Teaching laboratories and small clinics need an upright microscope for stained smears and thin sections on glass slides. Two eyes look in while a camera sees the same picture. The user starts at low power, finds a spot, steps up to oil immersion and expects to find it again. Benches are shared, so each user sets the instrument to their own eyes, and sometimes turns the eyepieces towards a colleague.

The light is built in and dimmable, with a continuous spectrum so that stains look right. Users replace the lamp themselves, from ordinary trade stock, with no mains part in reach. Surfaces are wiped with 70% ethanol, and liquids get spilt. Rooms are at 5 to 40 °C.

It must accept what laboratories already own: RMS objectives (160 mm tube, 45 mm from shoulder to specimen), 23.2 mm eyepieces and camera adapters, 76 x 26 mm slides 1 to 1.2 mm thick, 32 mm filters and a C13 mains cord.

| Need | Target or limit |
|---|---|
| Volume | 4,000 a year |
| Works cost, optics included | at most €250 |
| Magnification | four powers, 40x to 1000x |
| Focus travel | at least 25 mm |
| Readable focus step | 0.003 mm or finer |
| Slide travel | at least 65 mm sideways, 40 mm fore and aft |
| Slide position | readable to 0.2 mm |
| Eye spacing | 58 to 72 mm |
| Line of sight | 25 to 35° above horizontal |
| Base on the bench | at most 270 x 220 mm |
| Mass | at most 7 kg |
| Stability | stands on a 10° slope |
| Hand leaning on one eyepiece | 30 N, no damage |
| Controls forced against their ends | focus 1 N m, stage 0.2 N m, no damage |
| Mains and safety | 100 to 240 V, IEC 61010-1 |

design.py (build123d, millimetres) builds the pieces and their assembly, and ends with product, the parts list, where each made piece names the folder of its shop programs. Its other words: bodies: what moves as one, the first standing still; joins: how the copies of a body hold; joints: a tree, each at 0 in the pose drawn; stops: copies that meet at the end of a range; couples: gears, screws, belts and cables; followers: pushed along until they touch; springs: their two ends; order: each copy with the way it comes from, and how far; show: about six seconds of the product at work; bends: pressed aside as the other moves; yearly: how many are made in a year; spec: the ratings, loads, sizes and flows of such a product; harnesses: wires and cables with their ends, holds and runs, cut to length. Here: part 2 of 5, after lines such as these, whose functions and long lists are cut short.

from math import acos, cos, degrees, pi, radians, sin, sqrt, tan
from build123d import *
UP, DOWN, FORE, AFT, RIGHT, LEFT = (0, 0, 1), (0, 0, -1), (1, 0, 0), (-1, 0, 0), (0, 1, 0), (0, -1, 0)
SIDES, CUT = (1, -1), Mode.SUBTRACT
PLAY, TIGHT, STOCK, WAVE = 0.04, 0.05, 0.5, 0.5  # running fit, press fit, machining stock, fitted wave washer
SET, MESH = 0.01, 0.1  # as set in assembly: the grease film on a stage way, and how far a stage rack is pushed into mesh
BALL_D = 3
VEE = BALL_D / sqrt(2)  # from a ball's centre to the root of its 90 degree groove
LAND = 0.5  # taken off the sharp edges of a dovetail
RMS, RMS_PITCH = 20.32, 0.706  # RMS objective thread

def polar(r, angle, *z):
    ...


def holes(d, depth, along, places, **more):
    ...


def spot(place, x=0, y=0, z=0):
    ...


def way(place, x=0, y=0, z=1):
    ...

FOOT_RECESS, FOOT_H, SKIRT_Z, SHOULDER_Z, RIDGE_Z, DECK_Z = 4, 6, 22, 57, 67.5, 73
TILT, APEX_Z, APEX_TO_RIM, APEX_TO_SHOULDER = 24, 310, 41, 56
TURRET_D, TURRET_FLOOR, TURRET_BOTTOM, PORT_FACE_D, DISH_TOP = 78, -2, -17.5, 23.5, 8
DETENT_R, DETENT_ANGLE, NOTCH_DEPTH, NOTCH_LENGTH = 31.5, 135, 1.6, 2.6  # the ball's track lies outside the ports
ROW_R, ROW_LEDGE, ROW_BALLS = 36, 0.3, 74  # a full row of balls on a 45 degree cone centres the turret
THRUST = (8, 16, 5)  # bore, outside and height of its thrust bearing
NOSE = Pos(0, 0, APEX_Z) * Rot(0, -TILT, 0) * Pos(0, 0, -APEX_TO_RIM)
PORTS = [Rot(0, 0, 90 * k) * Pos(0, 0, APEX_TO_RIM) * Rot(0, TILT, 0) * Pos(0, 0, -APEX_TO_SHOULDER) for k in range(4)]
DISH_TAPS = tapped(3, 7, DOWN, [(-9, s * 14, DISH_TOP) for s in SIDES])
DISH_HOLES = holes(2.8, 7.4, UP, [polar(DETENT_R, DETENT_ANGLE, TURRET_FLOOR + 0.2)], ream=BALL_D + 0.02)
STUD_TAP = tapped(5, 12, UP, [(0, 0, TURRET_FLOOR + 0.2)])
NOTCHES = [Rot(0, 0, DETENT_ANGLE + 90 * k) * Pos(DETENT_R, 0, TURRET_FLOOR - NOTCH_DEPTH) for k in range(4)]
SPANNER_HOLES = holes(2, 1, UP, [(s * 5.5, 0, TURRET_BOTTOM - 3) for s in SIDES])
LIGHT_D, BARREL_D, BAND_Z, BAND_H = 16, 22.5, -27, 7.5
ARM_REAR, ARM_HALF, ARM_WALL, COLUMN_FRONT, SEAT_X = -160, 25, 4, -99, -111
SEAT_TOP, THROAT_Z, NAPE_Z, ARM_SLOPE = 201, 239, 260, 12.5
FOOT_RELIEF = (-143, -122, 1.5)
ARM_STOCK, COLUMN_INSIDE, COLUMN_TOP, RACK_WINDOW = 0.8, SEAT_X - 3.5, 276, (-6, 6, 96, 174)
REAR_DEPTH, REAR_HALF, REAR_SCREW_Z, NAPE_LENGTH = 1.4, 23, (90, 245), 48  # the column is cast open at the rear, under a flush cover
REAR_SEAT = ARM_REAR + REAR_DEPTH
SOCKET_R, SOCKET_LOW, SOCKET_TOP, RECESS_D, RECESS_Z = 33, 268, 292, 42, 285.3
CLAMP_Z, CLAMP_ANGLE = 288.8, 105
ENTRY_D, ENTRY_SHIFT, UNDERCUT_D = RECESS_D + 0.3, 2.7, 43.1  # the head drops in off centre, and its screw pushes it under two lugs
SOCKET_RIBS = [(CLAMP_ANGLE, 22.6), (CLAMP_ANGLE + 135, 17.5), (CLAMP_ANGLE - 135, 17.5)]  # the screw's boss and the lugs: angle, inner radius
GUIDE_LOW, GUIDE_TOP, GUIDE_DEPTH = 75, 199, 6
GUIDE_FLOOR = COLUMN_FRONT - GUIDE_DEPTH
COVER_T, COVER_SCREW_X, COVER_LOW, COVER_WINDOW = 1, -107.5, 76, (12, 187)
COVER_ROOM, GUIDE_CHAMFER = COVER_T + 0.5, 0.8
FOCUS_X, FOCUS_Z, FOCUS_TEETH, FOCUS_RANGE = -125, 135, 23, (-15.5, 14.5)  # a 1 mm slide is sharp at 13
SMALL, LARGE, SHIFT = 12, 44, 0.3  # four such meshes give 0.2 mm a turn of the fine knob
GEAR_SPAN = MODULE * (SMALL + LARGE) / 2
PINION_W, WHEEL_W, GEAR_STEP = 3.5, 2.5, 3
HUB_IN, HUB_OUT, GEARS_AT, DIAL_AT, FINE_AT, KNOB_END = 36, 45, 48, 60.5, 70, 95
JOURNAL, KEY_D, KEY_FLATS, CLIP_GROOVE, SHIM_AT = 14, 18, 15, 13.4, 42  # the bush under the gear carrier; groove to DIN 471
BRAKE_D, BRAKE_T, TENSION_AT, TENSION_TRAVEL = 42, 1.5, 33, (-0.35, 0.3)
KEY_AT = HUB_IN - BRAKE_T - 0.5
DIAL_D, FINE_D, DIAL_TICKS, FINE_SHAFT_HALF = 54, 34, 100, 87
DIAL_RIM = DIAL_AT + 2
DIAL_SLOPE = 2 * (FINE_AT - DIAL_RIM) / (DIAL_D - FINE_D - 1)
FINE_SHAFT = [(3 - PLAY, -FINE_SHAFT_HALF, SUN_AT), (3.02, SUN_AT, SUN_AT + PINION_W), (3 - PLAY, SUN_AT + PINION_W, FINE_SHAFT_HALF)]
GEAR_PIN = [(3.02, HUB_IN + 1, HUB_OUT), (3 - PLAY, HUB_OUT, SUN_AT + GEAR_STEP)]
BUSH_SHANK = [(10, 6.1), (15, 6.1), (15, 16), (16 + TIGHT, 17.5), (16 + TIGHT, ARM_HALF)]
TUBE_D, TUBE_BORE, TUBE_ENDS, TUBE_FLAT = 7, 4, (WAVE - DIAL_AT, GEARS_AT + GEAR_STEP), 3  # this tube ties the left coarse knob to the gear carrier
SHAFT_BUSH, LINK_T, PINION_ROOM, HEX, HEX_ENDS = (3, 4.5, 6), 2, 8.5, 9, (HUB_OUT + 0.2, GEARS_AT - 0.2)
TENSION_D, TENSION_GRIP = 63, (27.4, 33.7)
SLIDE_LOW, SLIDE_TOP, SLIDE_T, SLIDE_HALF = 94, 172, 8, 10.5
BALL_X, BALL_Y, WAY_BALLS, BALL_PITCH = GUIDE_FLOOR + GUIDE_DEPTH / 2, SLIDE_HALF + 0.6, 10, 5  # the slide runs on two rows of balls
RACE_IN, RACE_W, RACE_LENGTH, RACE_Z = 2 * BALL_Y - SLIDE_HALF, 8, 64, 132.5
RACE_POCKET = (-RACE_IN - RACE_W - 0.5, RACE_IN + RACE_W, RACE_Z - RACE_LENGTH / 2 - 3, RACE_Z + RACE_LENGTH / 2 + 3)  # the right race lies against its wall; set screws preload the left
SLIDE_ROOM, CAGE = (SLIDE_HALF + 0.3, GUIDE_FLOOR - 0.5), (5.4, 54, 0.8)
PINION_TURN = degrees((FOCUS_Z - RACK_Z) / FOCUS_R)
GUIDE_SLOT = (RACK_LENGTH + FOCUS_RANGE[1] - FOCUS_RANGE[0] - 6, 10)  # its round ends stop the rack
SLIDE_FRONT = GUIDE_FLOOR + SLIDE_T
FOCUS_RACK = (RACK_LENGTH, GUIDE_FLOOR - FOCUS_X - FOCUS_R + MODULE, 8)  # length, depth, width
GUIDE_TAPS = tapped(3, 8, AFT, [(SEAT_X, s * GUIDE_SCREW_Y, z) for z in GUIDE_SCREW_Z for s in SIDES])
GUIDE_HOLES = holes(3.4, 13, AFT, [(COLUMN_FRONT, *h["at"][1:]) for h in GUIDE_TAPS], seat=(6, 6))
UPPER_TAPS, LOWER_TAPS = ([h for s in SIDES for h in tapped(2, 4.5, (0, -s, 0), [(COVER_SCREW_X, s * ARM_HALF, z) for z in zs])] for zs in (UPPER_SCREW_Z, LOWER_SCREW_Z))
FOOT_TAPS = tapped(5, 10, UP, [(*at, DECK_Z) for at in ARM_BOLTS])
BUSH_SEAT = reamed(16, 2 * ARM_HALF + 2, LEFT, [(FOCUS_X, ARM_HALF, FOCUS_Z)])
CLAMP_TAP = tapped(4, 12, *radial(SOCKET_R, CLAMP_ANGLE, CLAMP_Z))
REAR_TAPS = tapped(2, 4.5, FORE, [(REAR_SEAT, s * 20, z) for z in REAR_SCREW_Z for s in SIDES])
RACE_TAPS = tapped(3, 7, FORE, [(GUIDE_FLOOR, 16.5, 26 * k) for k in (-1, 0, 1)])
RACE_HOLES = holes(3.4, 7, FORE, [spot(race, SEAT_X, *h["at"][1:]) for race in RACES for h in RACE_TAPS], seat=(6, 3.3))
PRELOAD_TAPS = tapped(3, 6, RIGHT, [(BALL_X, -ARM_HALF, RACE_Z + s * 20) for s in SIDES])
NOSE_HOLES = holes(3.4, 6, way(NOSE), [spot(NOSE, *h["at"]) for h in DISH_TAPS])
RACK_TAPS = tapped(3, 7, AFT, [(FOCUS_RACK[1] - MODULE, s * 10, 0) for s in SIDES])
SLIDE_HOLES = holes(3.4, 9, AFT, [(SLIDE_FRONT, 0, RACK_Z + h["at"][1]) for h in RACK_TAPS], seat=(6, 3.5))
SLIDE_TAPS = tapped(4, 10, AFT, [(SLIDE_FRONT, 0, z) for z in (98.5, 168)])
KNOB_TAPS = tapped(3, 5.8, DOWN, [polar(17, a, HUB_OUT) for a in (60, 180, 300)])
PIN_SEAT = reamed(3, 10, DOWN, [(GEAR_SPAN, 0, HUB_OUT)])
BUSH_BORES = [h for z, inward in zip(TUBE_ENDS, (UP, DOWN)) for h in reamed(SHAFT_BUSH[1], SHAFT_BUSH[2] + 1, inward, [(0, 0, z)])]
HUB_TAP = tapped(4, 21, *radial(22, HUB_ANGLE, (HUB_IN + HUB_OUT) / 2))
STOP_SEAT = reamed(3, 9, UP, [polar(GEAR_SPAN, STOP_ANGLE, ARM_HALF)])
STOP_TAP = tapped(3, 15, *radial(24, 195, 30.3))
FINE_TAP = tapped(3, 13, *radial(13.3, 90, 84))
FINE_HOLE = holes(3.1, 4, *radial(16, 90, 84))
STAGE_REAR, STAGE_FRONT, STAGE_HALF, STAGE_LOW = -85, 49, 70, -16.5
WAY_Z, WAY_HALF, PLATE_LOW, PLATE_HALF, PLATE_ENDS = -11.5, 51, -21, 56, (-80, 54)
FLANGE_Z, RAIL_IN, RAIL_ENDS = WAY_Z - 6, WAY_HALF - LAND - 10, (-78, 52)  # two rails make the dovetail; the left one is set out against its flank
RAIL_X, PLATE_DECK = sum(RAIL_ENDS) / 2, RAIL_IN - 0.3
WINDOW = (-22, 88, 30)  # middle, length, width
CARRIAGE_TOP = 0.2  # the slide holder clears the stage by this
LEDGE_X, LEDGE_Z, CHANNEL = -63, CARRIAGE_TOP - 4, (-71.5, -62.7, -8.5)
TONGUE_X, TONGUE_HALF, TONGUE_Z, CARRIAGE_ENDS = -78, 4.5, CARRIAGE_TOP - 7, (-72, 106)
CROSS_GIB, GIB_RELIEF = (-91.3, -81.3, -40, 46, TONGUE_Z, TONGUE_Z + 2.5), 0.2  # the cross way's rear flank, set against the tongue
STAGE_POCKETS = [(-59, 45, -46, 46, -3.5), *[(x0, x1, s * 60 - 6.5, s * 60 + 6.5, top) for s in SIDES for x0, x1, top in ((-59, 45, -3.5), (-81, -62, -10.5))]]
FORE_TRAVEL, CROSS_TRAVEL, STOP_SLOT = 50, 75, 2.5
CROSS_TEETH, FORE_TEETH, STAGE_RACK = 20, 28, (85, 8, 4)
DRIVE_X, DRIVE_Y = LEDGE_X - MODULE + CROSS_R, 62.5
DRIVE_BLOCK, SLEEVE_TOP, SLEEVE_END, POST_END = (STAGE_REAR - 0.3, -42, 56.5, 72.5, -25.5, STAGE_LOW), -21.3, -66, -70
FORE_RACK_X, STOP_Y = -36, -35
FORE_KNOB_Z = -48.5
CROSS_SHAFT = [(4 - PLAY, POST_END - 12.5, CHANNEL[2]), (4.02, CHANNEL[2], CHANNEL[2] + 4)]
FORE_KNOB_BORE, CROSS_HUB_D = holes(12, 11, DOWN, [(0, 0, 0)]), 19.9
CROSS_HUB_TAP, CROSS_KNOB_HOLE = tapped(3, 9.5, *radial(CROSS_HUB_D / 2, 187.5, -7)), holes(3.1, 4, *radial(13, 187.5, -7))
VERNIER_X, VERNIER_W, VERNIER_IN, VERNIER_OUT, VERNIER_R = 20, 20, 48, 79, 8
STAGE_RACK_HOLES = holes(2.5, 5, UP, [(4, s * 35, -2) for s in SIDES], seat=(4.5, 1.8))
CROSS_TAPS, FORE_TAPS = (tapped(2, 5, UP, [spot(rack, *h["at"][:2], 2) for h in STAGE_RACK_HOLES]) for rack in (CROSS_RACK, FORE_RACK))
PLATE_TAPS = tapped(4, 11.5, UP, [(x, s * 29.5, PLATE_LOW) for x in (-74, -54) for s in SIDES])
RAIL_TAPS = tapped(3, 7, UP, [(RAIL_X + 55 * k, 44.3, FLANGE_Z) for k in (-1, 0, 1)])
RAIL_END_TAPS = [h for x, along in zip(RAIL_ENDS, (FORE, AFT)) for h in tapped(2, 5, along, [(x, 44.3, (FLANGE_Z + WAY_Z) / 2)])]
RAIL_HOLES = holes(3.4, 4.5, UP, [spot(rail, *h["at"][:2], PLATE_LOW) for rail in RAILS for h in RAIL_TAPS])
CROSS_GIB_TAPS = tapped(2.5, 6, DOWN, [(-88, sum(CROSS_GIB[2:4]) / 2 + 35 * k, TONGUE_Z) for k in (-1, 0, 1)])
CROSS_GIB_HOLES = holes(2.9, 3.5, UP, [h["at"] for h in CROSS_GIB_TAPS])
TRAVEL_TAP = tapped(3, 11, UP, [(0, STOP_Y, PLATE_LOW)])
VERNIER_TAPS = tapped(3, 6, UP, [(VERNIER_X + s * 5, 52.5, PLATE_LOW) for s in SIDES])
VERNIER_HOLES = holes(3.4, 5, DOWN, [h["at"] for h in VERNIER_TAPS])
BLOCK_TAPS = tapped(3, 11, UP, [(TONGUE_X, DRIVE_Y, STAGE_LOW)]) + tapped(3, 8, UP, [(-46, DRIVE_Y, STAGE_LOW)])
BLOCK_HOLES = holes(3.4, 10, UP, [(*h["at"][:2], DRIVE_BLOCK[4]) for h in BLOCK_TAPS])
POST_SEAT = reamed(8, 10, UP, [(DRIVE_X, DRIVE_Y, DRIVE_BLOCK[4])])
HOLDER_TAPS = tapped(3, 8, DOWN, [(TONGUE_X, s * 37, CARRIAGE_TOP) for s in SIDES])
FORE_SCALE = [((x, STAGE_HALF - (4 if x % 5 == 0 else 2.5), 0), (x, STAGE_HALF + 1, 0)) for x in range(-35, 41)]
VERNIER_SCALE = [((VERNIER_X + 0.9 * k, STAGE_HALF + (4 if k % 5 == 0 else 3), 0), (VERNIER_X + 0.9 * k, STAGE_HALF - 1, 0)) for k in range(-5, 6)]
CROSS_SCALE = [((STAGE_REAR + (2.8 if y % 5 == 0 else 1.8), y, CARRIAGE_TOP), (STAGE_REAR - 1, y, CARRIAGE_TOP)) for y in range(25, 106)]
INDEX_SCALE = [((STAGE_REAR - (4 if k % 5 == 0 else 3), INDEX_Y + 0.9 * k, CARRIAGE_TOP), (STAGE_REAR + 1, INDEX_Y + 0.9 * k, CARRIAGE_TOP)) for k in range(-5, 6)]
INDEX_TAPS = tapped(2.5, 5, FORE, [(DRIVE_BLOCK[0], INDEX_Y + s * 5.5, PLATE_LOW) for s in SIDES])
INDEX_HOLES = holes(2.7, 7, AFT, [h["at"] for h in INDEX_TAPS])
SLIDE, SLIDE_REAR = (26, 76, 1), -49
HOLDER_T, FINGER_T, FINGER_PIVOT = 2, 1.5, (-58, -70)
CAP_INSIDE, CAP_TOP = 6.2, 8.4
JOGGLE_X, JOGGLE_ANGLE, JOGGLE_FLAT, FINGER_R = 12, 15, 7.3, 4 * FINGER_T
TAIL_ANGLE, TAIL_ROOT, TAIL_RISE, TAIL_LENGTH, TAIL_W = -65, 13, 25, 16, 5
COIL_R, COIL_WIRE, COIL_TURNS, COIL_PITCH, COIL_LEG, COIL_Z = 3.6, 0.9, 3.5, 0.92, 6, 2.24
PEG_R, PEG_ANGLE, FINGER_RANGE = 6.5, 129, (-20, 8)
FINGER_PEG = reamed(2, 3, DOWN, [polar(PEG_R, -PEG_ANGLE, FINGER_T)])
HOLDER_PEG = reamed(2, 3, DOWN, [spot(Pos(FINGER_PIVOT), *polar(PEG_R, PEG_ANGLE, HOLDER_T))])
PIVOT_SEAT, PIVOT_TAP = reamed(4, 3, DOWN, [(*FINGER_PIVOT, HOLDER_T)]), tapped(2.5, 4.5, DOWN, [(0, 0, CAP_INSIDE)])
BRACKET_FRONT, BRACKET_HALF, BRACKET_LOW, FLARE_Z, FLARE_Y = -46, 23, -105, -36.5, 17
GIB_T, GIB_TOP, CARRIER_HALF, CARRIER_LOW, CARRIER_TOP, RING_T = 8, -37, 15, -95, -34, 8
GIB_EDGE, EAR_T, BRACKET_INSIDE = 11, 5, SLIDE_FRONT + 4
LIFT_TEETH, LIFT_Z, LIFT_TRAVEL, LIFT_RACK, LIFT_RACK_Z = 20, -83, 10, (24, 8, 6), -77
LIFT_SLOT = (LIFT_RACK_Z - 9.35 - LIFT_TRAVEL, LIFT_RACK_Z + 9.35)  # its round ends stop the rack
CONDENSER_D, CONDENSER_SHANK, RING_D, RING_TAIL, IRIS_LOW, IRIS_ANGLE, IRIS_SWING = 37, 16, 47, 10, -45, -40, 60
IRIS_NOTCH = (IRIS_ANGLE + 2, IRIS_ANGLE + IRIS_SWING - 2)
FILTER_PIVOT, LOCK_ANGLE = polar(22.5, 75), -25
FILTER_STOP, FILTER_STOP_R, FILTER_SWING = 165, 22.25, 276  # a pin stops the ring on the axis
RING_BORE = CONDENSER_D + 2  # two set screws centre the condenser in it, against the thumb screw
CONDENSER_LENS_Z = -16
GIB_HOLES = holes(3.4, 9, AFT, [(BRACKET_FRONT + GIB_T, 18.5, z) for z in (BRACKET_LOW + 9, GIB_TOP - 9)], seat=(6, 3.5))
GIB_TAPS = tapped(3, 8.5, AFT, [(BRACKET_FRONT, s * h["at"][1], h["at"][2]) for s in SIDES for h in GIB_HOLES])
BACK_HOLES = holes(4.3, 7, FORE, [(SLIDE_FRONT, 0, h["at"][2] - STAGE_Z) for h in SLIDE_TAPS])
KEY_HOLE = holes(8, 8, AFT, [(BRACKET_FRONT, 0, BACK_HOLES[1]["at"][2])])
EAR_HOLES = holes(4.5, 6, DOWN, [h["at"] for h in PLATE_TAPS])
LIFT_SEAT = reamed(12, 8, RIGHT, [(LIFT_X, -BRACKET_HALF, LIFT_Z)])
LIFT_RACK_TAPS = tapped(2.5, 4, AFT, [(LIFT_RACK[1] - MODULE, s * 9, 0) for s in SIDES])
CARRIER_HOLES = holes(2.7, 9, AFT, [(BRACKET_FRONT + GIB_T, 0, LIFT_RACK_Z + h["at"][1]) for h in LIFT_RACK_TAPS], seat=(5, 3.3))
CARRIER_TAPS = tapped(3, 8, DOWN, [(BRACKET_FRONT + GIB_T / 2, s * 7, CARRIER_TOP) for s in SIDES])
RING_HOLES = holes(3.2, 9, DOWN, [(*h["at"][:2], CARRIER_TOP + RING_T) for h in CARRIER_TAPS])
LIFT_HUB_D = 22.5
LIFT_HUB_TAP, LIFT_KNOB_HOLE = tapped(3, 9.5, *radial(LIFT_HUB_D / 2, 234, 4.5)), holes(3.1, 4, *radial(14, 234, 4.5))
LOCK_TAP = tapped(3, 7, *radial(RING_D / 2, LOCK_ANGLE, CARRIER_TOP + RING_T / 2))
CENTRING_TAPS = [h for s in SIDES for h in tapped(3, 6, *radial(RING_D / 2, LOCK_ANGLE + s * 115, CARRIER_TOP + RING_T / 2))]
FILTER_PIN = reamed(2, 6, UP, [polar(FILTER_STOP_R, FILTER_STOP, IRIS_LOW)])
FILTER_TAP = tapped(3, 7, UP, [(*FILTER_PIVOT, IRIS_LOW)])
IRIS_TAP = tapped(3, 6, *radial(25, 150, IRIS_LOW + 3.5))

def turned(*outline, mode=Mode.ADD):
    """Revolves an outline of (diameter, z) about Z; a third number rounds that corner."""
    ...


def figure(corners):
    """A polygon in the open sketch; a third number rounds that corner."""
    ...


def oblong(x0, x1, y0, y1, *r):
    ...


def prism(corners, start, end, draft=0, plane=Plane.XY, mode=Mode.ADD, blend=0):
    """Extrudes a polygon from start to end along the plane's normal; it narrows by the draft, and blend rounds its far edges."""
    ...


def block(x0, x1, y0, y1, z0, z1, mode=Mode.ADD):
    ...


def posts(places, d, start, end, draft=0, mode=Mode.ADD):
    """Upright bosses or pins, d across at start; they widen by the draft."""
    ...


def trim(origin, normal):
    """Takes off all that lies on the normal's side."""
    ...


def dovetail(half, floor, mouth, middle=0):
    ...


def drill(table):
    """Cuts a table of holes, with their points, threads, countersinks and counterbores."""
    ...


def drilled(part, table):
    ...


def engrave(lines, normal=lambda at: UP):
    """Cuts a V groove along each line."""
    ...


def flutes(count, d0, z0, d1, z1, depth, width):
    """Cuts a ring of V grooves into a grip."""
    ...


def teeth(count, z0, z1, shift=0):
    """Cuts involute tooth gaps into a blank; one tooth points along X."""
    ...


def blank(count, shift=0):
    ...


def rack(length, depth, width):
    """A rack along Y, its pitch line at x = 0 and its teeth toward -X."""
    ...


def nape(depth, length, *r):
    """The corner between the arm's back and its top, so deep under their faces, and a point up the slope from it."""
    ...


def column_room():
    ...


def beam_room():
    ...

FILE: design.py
def socket_room():
    floor, top = SOCKET_LOW + ARM_WALL, SOCKET_TOP + STOCK
    with BuildPart() as p:
        posts([(0, 0)], 2 * SOCKET_R - 7, top, floor, -2)
        for angle, r in SOCKET_RIBS:
            prism(oblong(r, SOCKET_R, -4.7, 4.7, 1.5), floor, top, 2, Plane.XY.rotated((0, 0, angle)), CUT)
        trim(spot(NOSE, z=DISH_TOP + ARM_WALL), way(NOSE, z=-1))
    return p.part


def arm_casting():
    stock = ARM_STOCK
    top = NAPE_Z + (-18 - ARM_REAR) * tan(radians(ARM_SLOPE))
    side = [(ARM_REAR, DECK_Z - stock), (SEAT_X + stock, DECK_Z - stock), (SEAT_X + stock, SEAT_TOP - stock), (COLUMN_FRONT - COVER_T, SEAT_TOP - stock),
            (COLUMN_FRONT - COVER_T, THROAT_Z), (-18, 273.5), (-18, top), (ARM_REAR, NAPE_Z, 2)]
    with BuildPart() as socket:
        posts([(0, 0)], 2 * SOCKET_R, SOCKET_LOW - 1, SOCKET_TOP + STOCK)
        for s in SIDES:
            trim((0, 0, SOCKET_LOW), (0, s * 0.02, -1))
            trim(spot(NOSE, z=DISH_TOP - 1), way(NOSE, 0, s * 0.02, -1))
    with BuildPart() as p:
        for s in SIDES:
            prism(side, 0, s * ARM_HALF, 1, Plane.XZ)
        add(socket.part)
        add([column_room(), beam_room(), socket_room()], mode=CUT)
    return p.part


def make_arm():
    with BuildPart() as p:
        add(arm_casting())
        trim((0, 0, DECK_Z), DOWN)
        trim((0, 0, SOCKET_TOP), UP)
        block(*FOOT_RELIEF[:2], -ARM_HALF, ARM_HALF, DECK_Z, DECK_Z + FOOT_RELIEF[2], CUT)
        block(SEAT_X, COLUMN_FRONT + 1, -ARM_HALF, ARM_HALF, DECK_Z, SEAT_TOP, CUT)
        prism(oblong(-40, 40, -40, 40), DISH_TOP, 0, plane=Plane(NOSE), mode=CUT)
        posts([polar(ENTRY_SHIFT, CLAMP_ANGLE)], ENTRY_D, RECESS_Z, SOCKET_TOP, mode=CUT)
        posts([(0, 0)], UNDERCUT_D, RECESS_Z, SOCKET_TOP, -30, CUT)
        posts([(0, 0)], LIGHT_D, SOCKET_LOW, SOCKET_TOP, mode=CUT)
        drill(FOOT_TAPS + GUIDE_TAPS + UPPER_TAPS + REAR_TAPS + BUSH_SEAT + CLAMP_TAP + NOSE_HOLES)
    return p.part


def make_rear_cover():
    low, half = COVER_LOW + 0.3, REAR_HALF - 0.3
    with BuildPart() as p:
        prism([(REAR_SEAT - COVER_T, low), (REAR_SEAT, low), *nape(REAR_DEPTH, NAPE_LENGTH, COVER_T), *nape(REAR_DEPTH - COVER_T, NAPE_LENGTH, 2 * COVER_T)[::-1]], -half, half, plane=Plane.XZ)
        drill(holes(2.4, 1, FORE, [h["at"] for h in REAR_TAPS]))
    return p.part


def make_focus_guide():
    half, floor = SLIDE_ROOM
    with BuildPart() as p:
        block(SEAT_X, COLUMN_FRONT, -ARM_HALF, ARM_HALF, GUIDE_LOW, GUIDE_TOP)
        chamfer(p.edges().filter_by(Axis.Z).group_by(Axis.X)[-1], GUIDE_CHAMFER)
        block(floor, COLUMN_FRONT, -half, half, GUIDE_LOW, GUIDE_TOP, CUT)
        prism(oblong(*RACE_POCKET, 3), GUIDE_FLOOR, COLUMN_FRONT, plane=Plane.YZ, mode=CUT)
        with BuildSketch(Plane.YZ.offset(SEAT_X)):
            with Locations((0, FOCUS_Z)):
                SlotCenterToCenter(*GUIDE_SLOT, rotation=90)
        extrude(amount=floor - SEAT_X, mode=CUT)
        drill(GUIDE_HOLES + LOWER_TAPS + RACE_HOLES + PRELOAD_TAPS)
    return p.part


def ball_groove(y, toward, z0, z1):
    """Cuts the groove for a row of balls at y; its root lies on their +Y (1) or -Y (-1) side."""
    prism([(BALL_X, y + toward * VEE), (BALL_X - VEE, y), (BALL_X + VEE, y)], z0, z1, mode=CUT)


def make_focus_race():
    with BuildPart() as p:
        block(GUIDE_FLOOR, COLUMN_FRONT, RACE_IN, RACE_IN + RACE_W, -RACE_LENGTH / 2, RACE_LENGTH / 2)
        ball_groove(BALL_Y, 1, -RACE_LENGTH / 2, RACE_LENGTH / 2)
        drill(RACE_TAPS)
    return p.part


def make_focus_slide():
    with BuildPart() as p:
        block(GUIDE_FLOOR, SLIDE_FRONT, -SLIDE_HALF, SLIDE_HALF, SLIDE_LOW, SLIDE_TOP)
        for s in SIDES:
            ball_groove(s * BALL_Y, -s, SLIDE_LOW, SLIDE_TOP)
        drill(SLIDE_HOLES + SLIDE_TAPS)
    return p.part


def make_focus_rack():
    with BuildPart() as p:
        rack(*FOCUS_RACK)
        drill(RACK_TAPS)
    return p.part


def cover(z0, z1, taps):
    t, web = COVER_T, COLUMN_FRONT
    side = [(web + t, ARM_HALF + t, 2 * t), (SEAT_X, ARM_HALF + t), (SEAT_X, ARM_HALF), (web, ARM_HALF, t)]
    prism(side + [(x, -y, *r) for x, y, *r in side[::-1]], z0, z1)
    drill([hole for h in taps for hole in holes(2.4, 1, h["along"], [h["at"]])])


def make_upper_cover():
    with BuildPart() as p:
        cover(GUIDE_TOP + 0.4, THROAT_Z, UPPER_TAPS)
    return p.part


def make_lower_cover():
    half, top = COVER_WINDOW
    with BuildPart() as p:
        cover(COVER_LOW, GUIDE_TOP, LOWER_TAPS)
        block(COLUMN_FRONT, SLIDE_FRONT, -half, half, COVER_LOW, top, CUT)
    return p.part


def threaded_bush_blank():
    groove, d = SHIM_AT + 0.4, JOURNAL - PLAY
    with BuildPart() as p:
        turned(*BUSH_SHANK, (20, ARM_HALF), (20, KEY_AT - 0.6), (18.8, KEY_AT), (KEY_D, KEY_AT), (KEY_D, HUB_IN), (d, HUB_IN), (d, groove),
               (CLIP_GROOVE, groove), (CLIP_GROOVE, groove + 1.1), (d, groove + 1.1), (d, HUB_OUT), (10, HUB_OUT))
    return p.part


def make_threaded_bush():
    with BuildPart() as p:
        add(threaded_bush_blank())
        for s in SIDES:
            block(-KEY_D, KEY_D, s * KEY_FLATS / 2, s * KEY_D, KEY_AT, HUB_IN, CUT)
    return p.part


def make_brake_disc():  # keyed to the bush, so that focusing doesn't drag the tension ring round
    with BuildPart() as p:
        with BuildSketch():
            Circle(BRAKE_D / 2)
            with BuildSketch(mode=CUT):
                Circle(KEY_D / 2 + 0.15)
                Rectangle(BRAKE_D, KEY_FLATS + 0.3, mode=Mode.INTERSECT)
        extrude(amount=BRAKE_T)
    return p.part


def make_plain_bush():
    with BuildPart() as p:
        turned(*BUSH_SHANK, (20 - PLAY, ARM_HALF), (20 - PLAY, HUB_IN), (TUBE_D, HUB_IN), (TUBE_D, HUB_IN - 8), (10, HUB_IN - 8))
    return p.part


def make_tension_ring():
    inner, outer, (low, high) = ARM_HALF - TENSION_TRAVEL[0], HUB_IN - TENSION_TRAVEL[1], TENSION_GRIP
    with BuildPart() as p:
        turned((20, inner), (26, inner), (26, low - 0.5), (TENSION_D - 1, low - 0.5), (TENSION_D, low), (TENSION_D, high), (TENSION_D - 1, high + 0.5), (48, high + 0.5),
               (48, outer), (BRAKE_D + 0.8, outer), (BRAKE_D + 0.8, TENSION_AT), (20, TENSION_AT))
    return p.part


def make_stop_ring():
    with BuildPart() as p:
        turned((20, ARM_HALF), (24, ARM_HALF), (24, ARM_HALF + COVER_ROOM), (48, ARM_HALF + COVER_ROOM), (48, 35.3), (47, 35.8), (40, 35.8), (40, 33), (20, 33))
        drill(STOP_SEAT + STOP_TAP)
    return p.part


def make_stop_screw():  # its head stands out behind the left coarse knob
    with BuildPart() as p:
        turned((0, 0), (2.2, 0), (3, 0.4), (3, 15.5), (2.3, 15.5), (2.3, 16.5), (5, 16.5), (5, 22.5), (7, 22.5), (8, 23), (8, 33), (7, 33.5), (0, 33.5))
    return p.part


def focus_pinion_blank():
    d, journal, end = blank(FOCUS_TEETH), 10 - PLAY, HEX_ENDS[1]
    with BuildPart() as p:  # eased where the press fit closes the bush
        turned((TUBE_D + 0.2, -15), (journal, -15), (journal, -6), (d, -6), (d, 6), (journal, 6), (journal, 15), (9.6, 15), (9.6, 28), (journal, 28), (journal, end),
               (TUBE_D, end), (TUBE_D, HUB_IN), (TUBE_D + 0.2, HUB_IN))
    return p.part


def make_focus_pinion():
    with BuildPart() as p:
        add(focus_pinion_blank())
        teeth(FOCUS_TEETH, -6, 6)
        with BuildSketch(Plane.XY.offset(HEX_ENDS[0])):
            Circle(HEX)
            RegularPolygon((HEX - PLAY) / 2, 6, major_radius=False, rotation=-PINION_TURN, mode=CUT)
        extrude(amount=GEAR_STEP, mode=CUT)
    return p.part


def make_coarse_tube():
    with BuildPart() as p:
        turned(*oblong(TUBE_BORE, TUBE_D - PLAY, *TUBE_ENDS))
        drill(BUSH_BORES)
        block(TUBE_FLAT, TUBE_D, -TUBE_D, TUBE_D, 0.5 - HUB_OUT, -0.5 - HUB_IN, CUT)
    return p.part


def make_link_plate():
    with BuildPart() as p:
        with BuildSketch():
            Circle(22)
            Circle(TUBE_D / 2, mode=CUT)
            with Locations((GEAR_SPAN, 0)):
                Circle(PINION_ROOM / 2, mode=CUT)
            with Locations([h["at"][:2] for h in KNOB_TAPS]):
                Circle(1.7, mode=CUT)
        extrude(amount=LINK_T)
    return p.part


def make_gear_carrier():
    with BuildPart() as p:
        turned((JOURNAL, HUB_IN + 0.5), (33, HUB_IN + 0.5), (33, HUB_IN), (44, HUB_IN), (44, HUB_OUT), (22, HUB_OUT), (22, SHIM_AT), (JOURNAL, SHIM_AT))
        drill(KNOB_TAPS + PIN_SEAT)
    return p.part


def make_knob_hub():
    with BuildPart() as p:
        turned(*oblong(TUBE_D, 44, HUB_IN, HUB_OUT))
        drill(KNOB_TAPS + PIN_SEAT + HUB_TAP)
    return p.part


def make_coarse_knob():
    with BuildPart() as p:
        turned((55, 35), (61, 35), (60, 56), (59.2, 56.4), (59, 59), (57.5, 60), (54, 60), (53.5, GEARS_AT, 0.8), (24, GEARS_AT), (24, HUB_OUT), (54.5, HUB_OUT, 0.8))
        flutes(100, 60.9, 37, 60, 56.5, 0.3, 1.1)
        posts([h["at"] for h in KNOB_TAPS], 3.3, HUB_OUT, GEARS_AT, mode=CUT)
        posts([(GEAR_SPAN, 0)], PINION_ROOM, HUB_OUT, GEARS_AT, mode=CUT)
    return p.part


def make_output_wheel():  # it slips off its hexagon, so that the brake can be reached
    with BuildPart() as p:
        with BuildSketch(Plane.XY.offset(HEX_ENDS[0])):
            Circle(blank(LARGE, -SHIFT) / 2)
            RegularPolygon(HEX / 2, 6, major_radius=False, mode=CUT)
        extrude(amount=HEX_ENDS[1] - HEX_ENDS[0])
        teeth(LARGE, *HEX_ENDS, -SHIFT)
    return p.part


def make_gear_wheel():
    with BuildPart() as p:
        turned(*oblong(4.8, blank(LARGE, -SHIFT), PINION_W, PINION_W + WHEEL_W))
        teeth(LARGE, PINION_W, PINION_W + WHEEL_W, -SHIFT)
    return p.part


def make_gear_pinion(start=0):
    d = blank(SMALL, SHIFT)
    with BuildPart() as p:
        turned((3, start), (d, start), (d, PINION_W), (4.83, PINION_W), (4.83, PINION_W + WHEEL_W), (3, PINION_W + WHEEL_W))
        teeth(SMALL, start, PINION_W, SHIFT)
    return p.part


def make_long_pinion():  # reaches through the link plate to the output wheel
    return make_gear_pinion(HUB_OUT - GEARS_AT)


def make_sun_pinion():
    with BuildPart() as p:
        turned(*oblong(3, blank(SMALL, SHIFT), 0, PINION_W))
        teeth(SMALL, 0, PINION_W, SHIFT)
    return p.part


def make_gear_pin():
    with BuildPart() as p:
        for d, z0, z1 in GEAR_PIN:
            posts([(0, 0)], d, z0, z1)
    return p.part


def make_fine_shaft():
    with BuildPart() as p:
        for d, z0, z1 in FINE_SHAFT:
            posts([(0, 0)], d, z0, z1)
    return p.part


def make_fine_hub():
    with BuildPart() as p:
        turned((3, DIAL_AT), (DIAL_D, DIAL_AT), (DIAL_D, DIAL_RIM), (FINE_D + 1, FINE_AT), (26.6, FINE_AT), (26.6, 88), (3, 88))
        drill(FINE_TAP)
    return p.part


def dial_scale():
    """Ticks of 0.002 mm on the cone."""
    def on_cone(r, k):
        return polar(r, 360 * k / DIAL_TICKS, DIAL_RIM + (DIAL_D / 2 - r) * DIAL_SLOPE)
    return [(on_cone(DIAL_D / 2 - (4 if k % 5 == 0 else 2.5), k), on_cone(DIAL_D / 2 + 0.3, k)) for k in range(DIAL_TICKS)]


def make_fine_dial():
    with BuildPart() as p:
        add(make_fine_hub())
        engrave(dial_scale(), lambda at: Vector(*at[:2]).normalized() * DIAL_SLOPE + Vector(UP))
    return p.part


def fine_knob_moulding():
    with BuildPart() as p:
        turned((27.1, FINE_AT), (FINE_D, FINE_AT), (30.5, KNOB_END, 1), (25.2, KNOB_END), (25.2, KNOB_END - 0.8), (0, KNOB_END - 0.8), (0, KNOB_END - 3), (26.6, KNOB_END - 3, 0.8))
        flutes(60, FINE_D, FINE_AT, 30.5, KNOB_END, 0.3, 0.9)
    return p.part


def make_fine_knob():
    return drilled(fine_knob_moulding(), FINE_HOLE)


def make_knob_cap():
    with BuildPart() as p:
        posts([(0, 0)], 25, 0, 0.8)
    return p.part


# Bracket and condenser

def bracket_casting():
    top = PLATE_LOW + STOCK
    with BuildPart() as p:
        prism(oblong(SLIDE_FRONT - 1.3, -32, -BRACKET_HALF - 0.65, BRACKET_HALF + 0.65), top, BRACKET_LOW, 0.6)
        prism([(BRACKET_FRONT + 0.4, BRACKET_LOW), (BRACKET_FRONT + 1.1, FLARE_Z - 0.5), (-30, -25), (-30, BRACKET_LOW)], -30, 30, plane=Plane.XZ, mode=CUT)
        prism(oblong(BRACKET_FRONT + 1.1, -25, 0.4 - FLARE_Y, FLARE_Y - 0.4), FLARE_Z - 0.5, top, 1, mode=CUT)
        prism(oblong(-80, -48, -35, 35, 4), top, PLATE_LOW - EAR_T, 2)
        prism(oblong(BRACKET_INSIDE, BRACKET_FRONT - 4.5, -20, 20, 3), top, BRACKET_LOW + 3, 1, mode=CUT, blend=1)
    return p.part


def make_bracket():
    with BuildPart() as p:
        add(bracket_casting())
        trim((0, 0, PLATE_LOW), UP)
        trim((SLIDE_FRONT, 0, 0), AFT)
        block(BRACKET_FRONT, 0, -30, 30, BRACKET_LOW, FLARE_Z, CUT)
        block(BRACKET_FRONT, 0, -FLARE_Y, FLARE_Y, FLARE_Z, 0, CUT)
        with BuildSketch(Plane.YZ.offset(BRACKET_FRONT)):
            SlotCenterPoint((0, sum(LIFT_SLOT) / 2), (0, LIFT_SLOT[1]), 8)
        extrude(amount=-7, mode=CUT)
        drill(GIB_TAPS + BACK_HOLES + KEY_HOLE + EAR_HOLES + LIFT_SEAT)
    return p.part


def make_guide_block():
    with BuildPart() as p:
        block(BRACKET_FRONT, BRACKET_FRONT + GIB_T, GIB_EDGE, BRACKET_HALF, BRACKET_LOW, GIB_TOP)
        prism([(x, y) for y, x in dovetail(CARRIER_HALF, BRACKET_FRONT, BRACKET_FRONT + GIB_T)], BRACKET_LOW, GIB_TOP, mode=CUT)
        drill(GIB_HOLES)
    return p.part


def make_condenser_slide():
    with BuildPart() as p:
        prism([(x, y) for y, x in dovetail(CARRIER_HALF - PLAY, BRACKET_FRONT, BRACKET_FRONT + GIB_T)], CARRIER_LOW, CARRIER_TOP)
        block(BRACKET_FRONT, 0, LAND - CARRIER_HALF, CARRIER_HALF - LAND, CARRIER_LOW, CARRIER_TOP, Mode.INTERSECT)
        drill(CARRIER_HOLES + CARRIER_TAPS)
    return p.part


def ring_plan():
    with BuildSketch() as plan:
        Circle(RING_D / 2)
        figure(oblong(BRACKET_FRONT + 0.3, 0, -RING_TAIL, RING_TAIL, 2))
    return plan.sketch

def make_condenser_ring():
    with BuildPart() as p:
        extrude(Pos(0, 0, CARRIER_TOP) * ring_plan(), RING_T)
        posts([(0, 0)], RING_BORE, CARRIER_TOP, 0, mode=CUT)
        drill(RING_HOLES + LOCK_TAP + CENTRING_TAPS)
    return p.part


def make_condenser_rack():
    with BuildPart() as p:
        rack(*LIFT_RACK)
        drill(LIFT_RACK_TAPS)
    return p.part


def make_condenser_pinion():
    d = blank(LIFT_TEETH)
    with BuildPart() as p:
        turned((0, -3.5), (d, -3.5), (d, 3.5), (6 - PLAY, 3.5), (6 - PLAY, 32.5), (5, 33), (0, 33))
        teeth(LIFT_TEETH, -3.5, 3.5)
    return p.part


def make_condenser_bush():
    with BuildPart() as p:
        turned((6, 3.5), (9, 3.5), (9, 16), (11.4, 16), (12 + TIGHT, 17), (12 + TIGHT, BRACKET_HALF), (15, BRACKET_HALF), (15, 24), (6, 24))
    return p.part


def condenser_knob_moulding():
    with BuildPart() as p:
        turned((0, 9.5), (22.6, 9.5, 0.6), (22.9, 0), (28, 0), (27, 12.5, 1), (22, 12.5), (21, 11.7), (0, 11.7))
        flutes(50, 28, 0, 27, 12.5, 0.3, 1)
    return p.part


def make_condenser_knob():
    return drilled(condenser_knob_moulding(), LIFT_KNOB_HOLE)


def make_condenser_hub():
    with BuildPart() as p:
        turned(*oblong(6, LIFT_HUB_D, 0, 9))
        drill(LIFT_HUB_TAP)
    return p.part


def make_condenser_body():
    d = CONDENSER_D - PLAY
    with BuildPart() as p:
        turned((40, IRIS_LOW), (49, IRIS_LOW), (50, IRIS_LOW + 0.5), (50, CARRIER_TOP - 0.5), (49, CARRIER_TOP), (d, CARRIER_TOP), (d, CARRIER_TOP + CONDENSER_SHANK), (28, -12), (17, -0.5),
               (13, -0.5), (13, -2), (15, -2), (15, -9), (26, CONDENSER_LENS_Z + 1), (26, CONDENSER_LENS_Z), (30, CONDENSER_LENS_Z), (30, IRIS_LOW + 7), (40, IRIS_LOW + 7))
        with BuildSketch(Plane.XY.offset(IRIS_LOW)):
            SlotArc(Edge.make_circle(22.5, start_angle=IRIS_NOTCH[0], end_angle=IRIS_NOTCH[1]), 8)
        extrude(amount=5, mode=CUT)
        drill(FILTER_TAP + FILTER_PIN + IRIS_TAP)
    return p.part


def make_filter_ring():
    with BuildPart() as p:
        with BuildSketch():
            Circle(19)
            with Locations(FILTER_PIVOT, polar(21, 10)):
                Circle(4.5)
            with Locations(polar(FILTER_STOP_R - 4, FILTER_STOP)):
                Circle(3)
        extrude(amount=-3, taper=2)
        posts([(0, 0)], 32.3, -1.8, 0, 2, CUT)  # takes 32 mm filters
        posts([(0, 0)], 29, -3, 0, 2, CUT)
        posts([FILTER_PIVOT], 3.2, -3, 0, mode=CUT)
    return p.part


def make_thumb_screw():
    with BuildPart() as p:
        turned((0, 0), (2.2, 0), (3, 0.4), (3, 6.5), (2.3, 6.5), (2.3, 7.5), (6.5, 7.5), (6.5, 15), (5.5, 15.5), (0, 15.5))
    return p.part


# Stage

def fixed_plate_casting():
    rear, front = PLATE_ENDS
    low, ledge, ceiling = PLATE_LOW - STOCK, FLANGE_Z + STOCK, WAY_Z - 3.5
    with BuildPart() as p:
        prism(oblong(rear, front, -PLATE_HALF, PLATE_HALF, 2), ledge, low, 2)
        prism(oblong(rear, front, -PLATE_DECK, PLATE_DECK), ledge, WAY_Z - 0.3, 2)
        prism(oblong(rear + 4, front - 4, 3.5 - PLATE_DECK, PLATE_DECK - 3.5, 2), low, ceiling, 3, mode=CUT, blend=1)
        posts([h["at"] for h in PLATE_TAPS + TRAVEL_TAP], 7.5, low, ceiling, 3)
        posts([(0, 0)], CONDENSER_D + 3, ceiling, WAY_Z, 3, CUT)
    return p.part


def make_fixed_plate():
    with BuildPart() as p:
        add(fixed_plate_casting())
        trim((0, 0, PLATE_LOW), DOWN)
        for s in SIDES:
            block(*PLATE_ENDS, s * PLATE_DECK, s * PLATE_HALF, FLANGE_Z, WAY_Z, CUT)
        drill(PLATE_TAPS + TRAVEL_TAP + VERNIER_TAPS + FORE_TAPS + RAIL_HOLES)
    return p.part


def make_stage_rail():
    with BuildPart() as p:
        block(*RAIL_ENDS, RAIL_IN, WAY_HALF - LAND, FLANGE_Z, WAY_Z)
        prism(dovetail(WAY_HALF - SET, WAY_Z, FLANGE_Z), *RAIL_ENDS, plane=Plane.YZ, mode=Mode.INTERSECT)
        drill(RAIL_TAPS + RAIL_END_TAPS)
    return p.part


def top_plate_room():
    with BuildPart() as p:
        prism(oblong(CROSS_GIB[0] - 2, STAGE_FRONT + 2, -47.5, 47.5), STAGE_LOW, WAY_Z - STOCK, 3)
        prism(oblong(0, STAGE_FRONT + 2, -46, 46), STAGE_LOW, -8, 3)
        for x0, x1, y0, y1, ceiling in STAGE_POCKETS:
            prism(oblong(x0, x1, y0, y1, 2), STAGE_LOW, ceiling, 3, blend=0.8)
        posts([spot(Pos(h["at"]), *at) for h, tie in zip(BLOCK_TAPS, ((-2, 3), (0, 3))) for at in ((0, 0), tie)], 6.2, STAGE_LOW, -3.5, 2, CUT)
        posts([(4.1, STOP_Y), (-4.1 - FORE_TRAVEL, STOP_Y)], 4.7, WAY_Z + 1, -3.5, 2, CUT)  # lugs that end the travel
    return p.part


def top_plate_casting():
    with BuildPart() as p:
        prism([(STAGE_REAR, -STAGE_HALF), (STAGE_FRONT, -STAGE_HALF, 6), (STAGE_FRONT, STAGE_HALF, 6), (STAGE_REAR, STAGE_HALF)], STAGE_LOW, STOCK, 1, blend=2)
        prism(oblong(STAGE_REAR - 2, CHANNEL[1] - STOCK, -STAGE_HALF - 2, STAGE_HALF + 2), STOCK, LEDGE_Z + STOCK, 3, mode=CUT)
        prism(oblong(CHANNEL[0] + STOCK, CHANNEL[1] - STOCK, -STAGE_HALF - 2, STAGE_HALF + 2), STOCK, CHANNEL[2] + STOCK, 3, mode=CUT)
        prism(oblong(CROSS_GIB[0] - 0.3, *CROSS_GIB[1:4], 2), STAGE_LOW, TONGUE_Z + STOCK, 2)
        add(top_plate_room(), mode=CUT)
        with BuildSketch(Plane.XY.offset(STOCK)):
            with Locations((WINDOW[0], 0)):
                SlotOverall(*WINDOW[1:])
        extrude(amount=STAGE_LOW, taper=2, mode=CUT)
    return p.part


def make_top_plate():
    with BuildPart() as p:
        add(top_plate_casting())
        trim((0, 0, 0), UP)
        block(STAGE_REAR, CHANNEL[1], -STAGE_HALF, STAGE_HALF, LEDGE_Z - 0.2, 0, CUT)
        block(*CHANNEL[:2], -STAGE_HALF, STAGE_HALF, CHANNEL[2], 0, CUT)
        prism(dovetail(TONGUE_HALF + GIB_RELIEF / 2, TONGUE_Z, LEDGE_Z, TONGUE_X - GIB_RELIEF / 2), -STAGE_HALF, STAGE_HALF, plane=Plane.XZ, mode=CUT)
        block(CROSS_GIB[0] - 1, TONGUE_X, CROSS_GIB[2] - 1, CROSS_GIB[3] + 1, TONGUE_Z, 0, CUT)
        prism(dovetail(WAY_HALF, WAY_Z, STAGE_LOW), CROSS_GIB[0] - 1, STAGE_FRONT, plane=Plane.YZ, mode=CUT)
        posts([(DRIVE_X, DRIVE_Y)], 12, STAGE_LOW, -3.5, mode=CUT)
        drill(BLOCK_TAPS + CROSS_GIB_TAPS)
        engrave(FORE_SCALE)
    return p.part


def make_cross_gib():
    with BuildPart() as p:
        block(*CROSS_GIB)
        prism(dovetail(TONGUE_HALF, TONGUE_Z, LEDGE_Z, TONGUE_X), -STAGE_HALF, STAGE_HALF, plane=Plane.XZ, mode=CUT)
        drill(CROSS_GIB_HOLES)
    return p.part


def make_carriage():
    with BuildPart() as p:
        prism(dovetail(TONGUE_HALF - SET, TONGUE_Z, LEDGE_Z, TONGUE_X), *[-y for y in CARRIAGE_ENDS], plane=Plane.XZ)
        block(TONGUE_X - TONGUE_HALF + LAND, TONGUE_X + TONGUE_HALF - LAND, *CARRIAGE_ENDS, TONGUE_Z, 0, Mode.INTERSECT)
        block(STAGE_REAR, LEDGE_X, *CARRIAGE_ENDS, LEDGE_Z, CARRIAGE_TOP)
        with BuildSketch(Plane.XY.offset(TONGUE_Z)):  # for the stop screw
            with Locations((TONGUE_X, DRIVE_Y)):
                SlotCenterToCenter(CROSS_TRAVEL - 1, 4, rotation=90)
        extrude(amount=STOP_SLOT, mode=CUT)
        drill(CROSS_TAPS + HOLDER_TAPS)
        engrave(CROSS_SCALE)
    return p.part


def make_stage_rack():
    with BuildPart() as p:
        rack(*STAGE_RACK)
        drill(STAGE_RACK_HOLES)
    return p.part


def make_drive_block():
    with BuildPart() as p:
        block(*DRIVE_BLOCK)
        posts([(DRIVE_X, DRIVE_Y)], 17, DRIVE_BLOCK[4], SLEEVE_TOP, mode=CUT)
        drill(BLOCK_HOLES + POST_SEAT + INDEX_TAPS)
    return p.part


def make_drive_post():
    d, clip = 8 - PLAY, SLEEVE_END - WAVE
    with BuildPart() as p:
        turned((4, POST_END), (d, POST_END), (d, clip - 0.7), (6, clip - 0.7), (6, clip + 0.05), (d, clip + 0.05), (d, SLEEVE_TOP), (8.03, SLEEVE_TOP + 0.5),
               (8.03, STAGE_LOW), (11, STAGE_LOW), (11, CHANNEL[2]), (4, CHANNEL[2]))
    return p.part


def make_drive_sleeve():
    d = blank(FORE_TEETH)
    with BuildPart() as p:
        turned((8, SLEEVE_END), (11.4, SLEEVE_END), (12.08, SLEEVE_END + 0.6), (12.08, FORE_KNOB_Z), (12.6, FORE_KNOB_Z), (12.6, SLEEVE_TOP - 4), (d, SLEEVE_TOP - 4), (d, SLEEVE_TOP), (8, SLEEVE_TOP))
        teeth(FORE_TEETH, SLEEVE_TOP - 4, SLEEVE_TOP)
    return p.part


def make_cross_shaft():
    with BuildPart() as p:
        for d, z0, z1 in CROSS_SHAFT:
            posts([(0, 0)], d, z0, z1)
    return p.part


def make_cross_pinion():
    with BuildPart() as p:
        turned(*oblong(4, blank(CROSS_TEETH), 0, 4))
        teeth(CROSS_TEETH, 0, 4)
    return p.part


def upper_knob_moulding():
    with BuildPart() as p:
        turned((11.2, 0), (27.5, 0, 1.5), (28.5, -21), (23, -21), (22.4, -2.5, 0.6), (17, -2.5, 0.6), (16.6, -10), (11.6, -10))
        flutes(24, 28.5, -21, 27.5, 0, 0.7, 1.8)
    return p.part


def make_upper_stage_knob():
    return drilled(upper_knob_moulding(), FORE_KNOB_BORE)


def lower_knob_moulding():
    with BuildPart() as p:
        turned((0, -13), (20, -13, 0.6), (20.4, 0), (26, 0), (25.2, -15.5, 1), (0, -15.5))
        flutes(24, 26, 0, 25.2, -15.5, 0.7, 1.6)
    return p.part


def make_lower_stage_knob():
    return drilled(lower_knob_moulding(), CROSS_KNOB_HOLE)


def make_cross_hub():
    with BuildPart() as p:
        turned(*oblong(4, CROSS_HUB_D, -12, 0))
        drill(CROSS_HUB_TAP)
    return p.part


def make_vernier():
    x0, x1 = VERNIER_X - VERNIER_W / 2, VERNIER_X + VERNIER_W / 2
    with BuildPart() as p:
        prism([(x0, VERNIER_IN), (x1, VERNIER_IN), (x1, VERNIER_OUT, VERNIER_R), (x0, VERNIER_OUT, VERNIER_R)], PLATE_LOW - 4, 0)
        block(x0, x1, VERNIER_IN, STAGE_HALF + 0.4, PLATE_LOW, 0, CUT)
        drill(VERNIER_HOLES)
        engrave(VERNIER_SCALE)
    return p.part


def make_cross_vernier():
    with BuildPart() as p:
        block(DRIVE_BLOCK[0] - 6, DRIVE_BLOCK[0], *DRIVE_BLOCK[2:5], CARRIAGE_TOP)
        drill(INDEX_HOLES)
        engrave(INDEX_SCALE)
    return p.part


def holder_plan():
    jaw, rear = SLIDE[1] / 2, STAGE_REAR + 3
    with BuildSketch() as plan:
        figure([(rear, -62, 4), (-64, -77), (-52, -63), (-58, -48, 3), (SLIDE_REAR, -36, 1), (SLIDE_REAR, -27, 1), (-67, -22, 1), (-67, 21, 1), (SLIDE_REAR, 26, 1), (SLIDE_REAR, 34, 0.5),
                (SLIDE_REAR - 3, 35, 1), (SLIDE_REAR - 3, jaw, 1), (-34, jaw, 1), (-34, jaw + 11, 2), (rear, jaw + 11, 8)])
        with Locations(FINGER_PIVOT):
            Circle(9.5)
        with Locations([h["at"][:2] for h in HOLDER_TAPS]):
            Circle(1.6, mode=CUT)
    return plan.sketch


def make_slide_holder():
    with BuildPart() as p:
        extrude(holder_plan(), HOLDER_T)
        drill(HOLDER_PEG + PIVOT_SEAT)
    return p.part


def finger_plan(stretch=0):
    """Hub and blade; the blade lies further out by stretch in the flat."""
    with BuildSketch() as plan:
        figure([(0, -6), (JOGGLE_X, -2), (22 + stretch, 4), (43 + stretch, 17, 40), (61 + stretch, 40, 1.5), (58 + stretch, 43.5, 1.5), (27 + stretch, 28, 0.5), (28 + stretch, 23, 1), (22 + stretch, 19), (JOGGLE_X, 11), (0, 6)])
        Circle(9.5)
        Circle(2.6, mode=CUT)
        SlotArc(Edge.make_circle(PEG_R, start_angle=PEG_ANGLE - FINGER_RANGE[1] + 1.3, end_angle=PEG_ANGLE - FINGER_RANGE[0] - 1.3), 2.3, mode=CUT)
    return plan.sketch


def strip_section(start, runs):
    """The edge view of the finger's sheet: from x = start, flats of (length, slope) joined by bends."""
    low, high, at = [(start, 0)], [(start, FINGER_T)], Vector(start, 0)
    for (length, slope), (_, after) in zip(runs, runs[1:] + runs[-1:]):
        at += Vector(polar(length, slope))
        over = at + Vector(polar(FINGER_T / cos(radians(after - slope) / 2), 90 + (slope + after) / 2))
        radii = [(FINGER_R + FINGER_T,), (FINGER_R,)][::1 if after > slope else -1] if after != slope else [(), ()]
        low.append((at.X, at.Y, *radii[0]))
        high.append((over.X, over.Y, *radii[1]))
    return low + high[::-1]


def make_finger():
    with BuildPart() as p:
        extrude(finger_plan(), 5, both=True)
        prism(strip_section(-10, [(10 + JOGGLE_X, 0), (JOGGLE_FLAT, -JOGGLE_ANGLE), (50, 0)]), -50, 50, plane=Plane.XZ, mode=Mode.INTERSECT)
        prism(strip_section(8, [(TAIL_ROOT - 8, 0), (TAIL_LENGTH, TAIL_RISE)]), -TAIL_W / 2, TAIL_W / 2, plane=Plane.XZ.rotated((0, 0, TAIL_ANGLE)))
        drill(FINGER_PEG)
    return p.part


def make_finger_spring():
    with BuildPart() as p:
        with BuildLine() as wire:
            coil = Helix(COIL_PITCH, COIL_PITCH * COIL_TURNS, COIL_R)
            lead = Line(coil @ 0 - (coil % 0) * COIL_LEG, coil @ 0)
            Line(coil @ 1, coil @ 1 + (coil % 1) * COIL_LEG)
        with BuildSketch(Plane(lead @ 0, z_dir=lead % 0)):
            Circle(COIL_WIRE / 2)
        sweep(path=wire.wire())
    return p.part


def pivot_blank():
    with BuildPart() as p:
        turned((0, -HOLDER_T), (3.8, -HOLDER_T), (4.03, 0.2 - HOLDER_T), (4.03, 0), (5 - PLAY, 0), (5 - PLAY, CAP_INSIDE), (0, CAP_INSIDE))
    return p.part


def make_pivot_bush():
    return drilled(pivot_blank(), PIVOT_TAP)


def make_pivot_cap():
    with BuildPart() as p:
        turned((16, 1.7), (18, 1.7), (18, CAP_TOP, 2.5), (5.6, CAP_TOP), (3.2, CAP_TOP - 1.2), (3.2, CAP_INSIDE), (16, CAP_INSIDE))
    return p.part


def make_knurled_screw():
    with BuildPart() as p:
        turned((0, -6), (2.2, -6), (3, -5.6), (3, -1), (2.3, -1), (2.3, 0), (5.5, 0), (5.5, 2.5), (8.5, 2.5), (8.5, 6), (7.5, 6.5), (0, 6.5))
    return p.part


# Nosepiece and objectives

def dish_blank():
    low, cone = TURRET_FLOOR + 0.2, ROW_R - ROW_LEDGE - BALL_D / 2 - VEE  # the cone's radius at z = 0
    with BuildPart() as p:
        turned((0, low), (2 * (cone + 2.1), low), *[(2 * (cone + z), z) for z in (2.1, 4.3)], (79, 4.3), (79, 5.3), (58, DISH_TOP), (0, DISH_TOP))
    return p.part


def make_nose_dish():
    with BuildPart() as p:
        add(dish_blank())
        add(PORTS[0] * Solid.make_cylinder(LIGHT_D / 2, 30), mode=CUT)
        drill(DISH_TAPS + DISH_HOLES + STUD_TAP)
    return p.part


def turret_blank():
    pocket, seat, row = THRUST[1] + 0.2, TURRET_BOTTOM + THRUST[2], 2 * ROW_R + BALL_D
    with BuildPart() as p:
        turned((8.5, seat), (pocket, seat), (pocket, TURRET_BOTTOM), (19, TURRET_BOTTOM), (TURRET_D, TURRET_BOTTOM + (TURRET_D - 19) / 2 * tan(radians(TILT))), (TURRET_D, 4),
               (row, 4), (row, ROW_LEDGE), (70, ROW_LEDGE), (70, TURRET_FLOOR), (8.5, TURRET_FLOOR))
    return p.part


def make_turret():
    with BuildPart() as port:
        turned((0, -3), (PORT_FACE_D, -3), (PORT_FACE_D, 0), (RMS, 0), (RMS, 15), (0, 15))
    with BuildPart() as notch:  # the ball runs down its 90 degree flanks into the click
        prism([(0, 0), (2, 2), (-2, 2)], -NOTCH_LENGTH / 2, NOTCH_LENGTH / 2, plane=Plane.YZ)
        with GridLocations(NOTCH_LENGTH, 0, 2, 1):
            Cone(0, 2, 2, align=(Align.CENTER, Align.CENTER, Align.MIN))
    with BuildPart() as p:
        add(turret_blank())
        add([place * port.part for place in PORTS] + [place * notch.part for place in NOTCHES], mode=CUT)
    return p.part


def studded(bore, d, height, count):
    """A rubber ring with three rows of studs."""
    rows = [c for k in (1, 2) for c in ((d, k * height / 3 - 0.4), (d - 0.8, k * height / 3), (d, k * height / 3 + 0.4))]
    turned((bore, 0), (d, 0), *rows, (d, height), (bore, height))
    flutes(count, d, 0, d, height, 0.5, 1)


def make_turret_grip():
    with BuildPart() as p:
        studded(TURRET_D, 83, 7, 90)
    return p.part


def make_turret_stud():  # screwed in until its washer presses with 60 N, and locked
    head, shoulder = TURRET_BOTTOM - WAVE, TURRET_FLOOR - 0.6
    with BuildPart() as p:
        turned((0, head - 2.5), (15, head - 2.5), (16, head - 2), (16, head), (8 - PLAY, head), (8 - PLAY, shoulder), (3.9, shoulder), (3.9, TURRET_FLOOR + 1.7), (5, TURRET_FLOOR + 1.7), (5, 5.4), (3.8, 6), (0, 6))
        drill(SPANNER_HOLES)
    return p.part
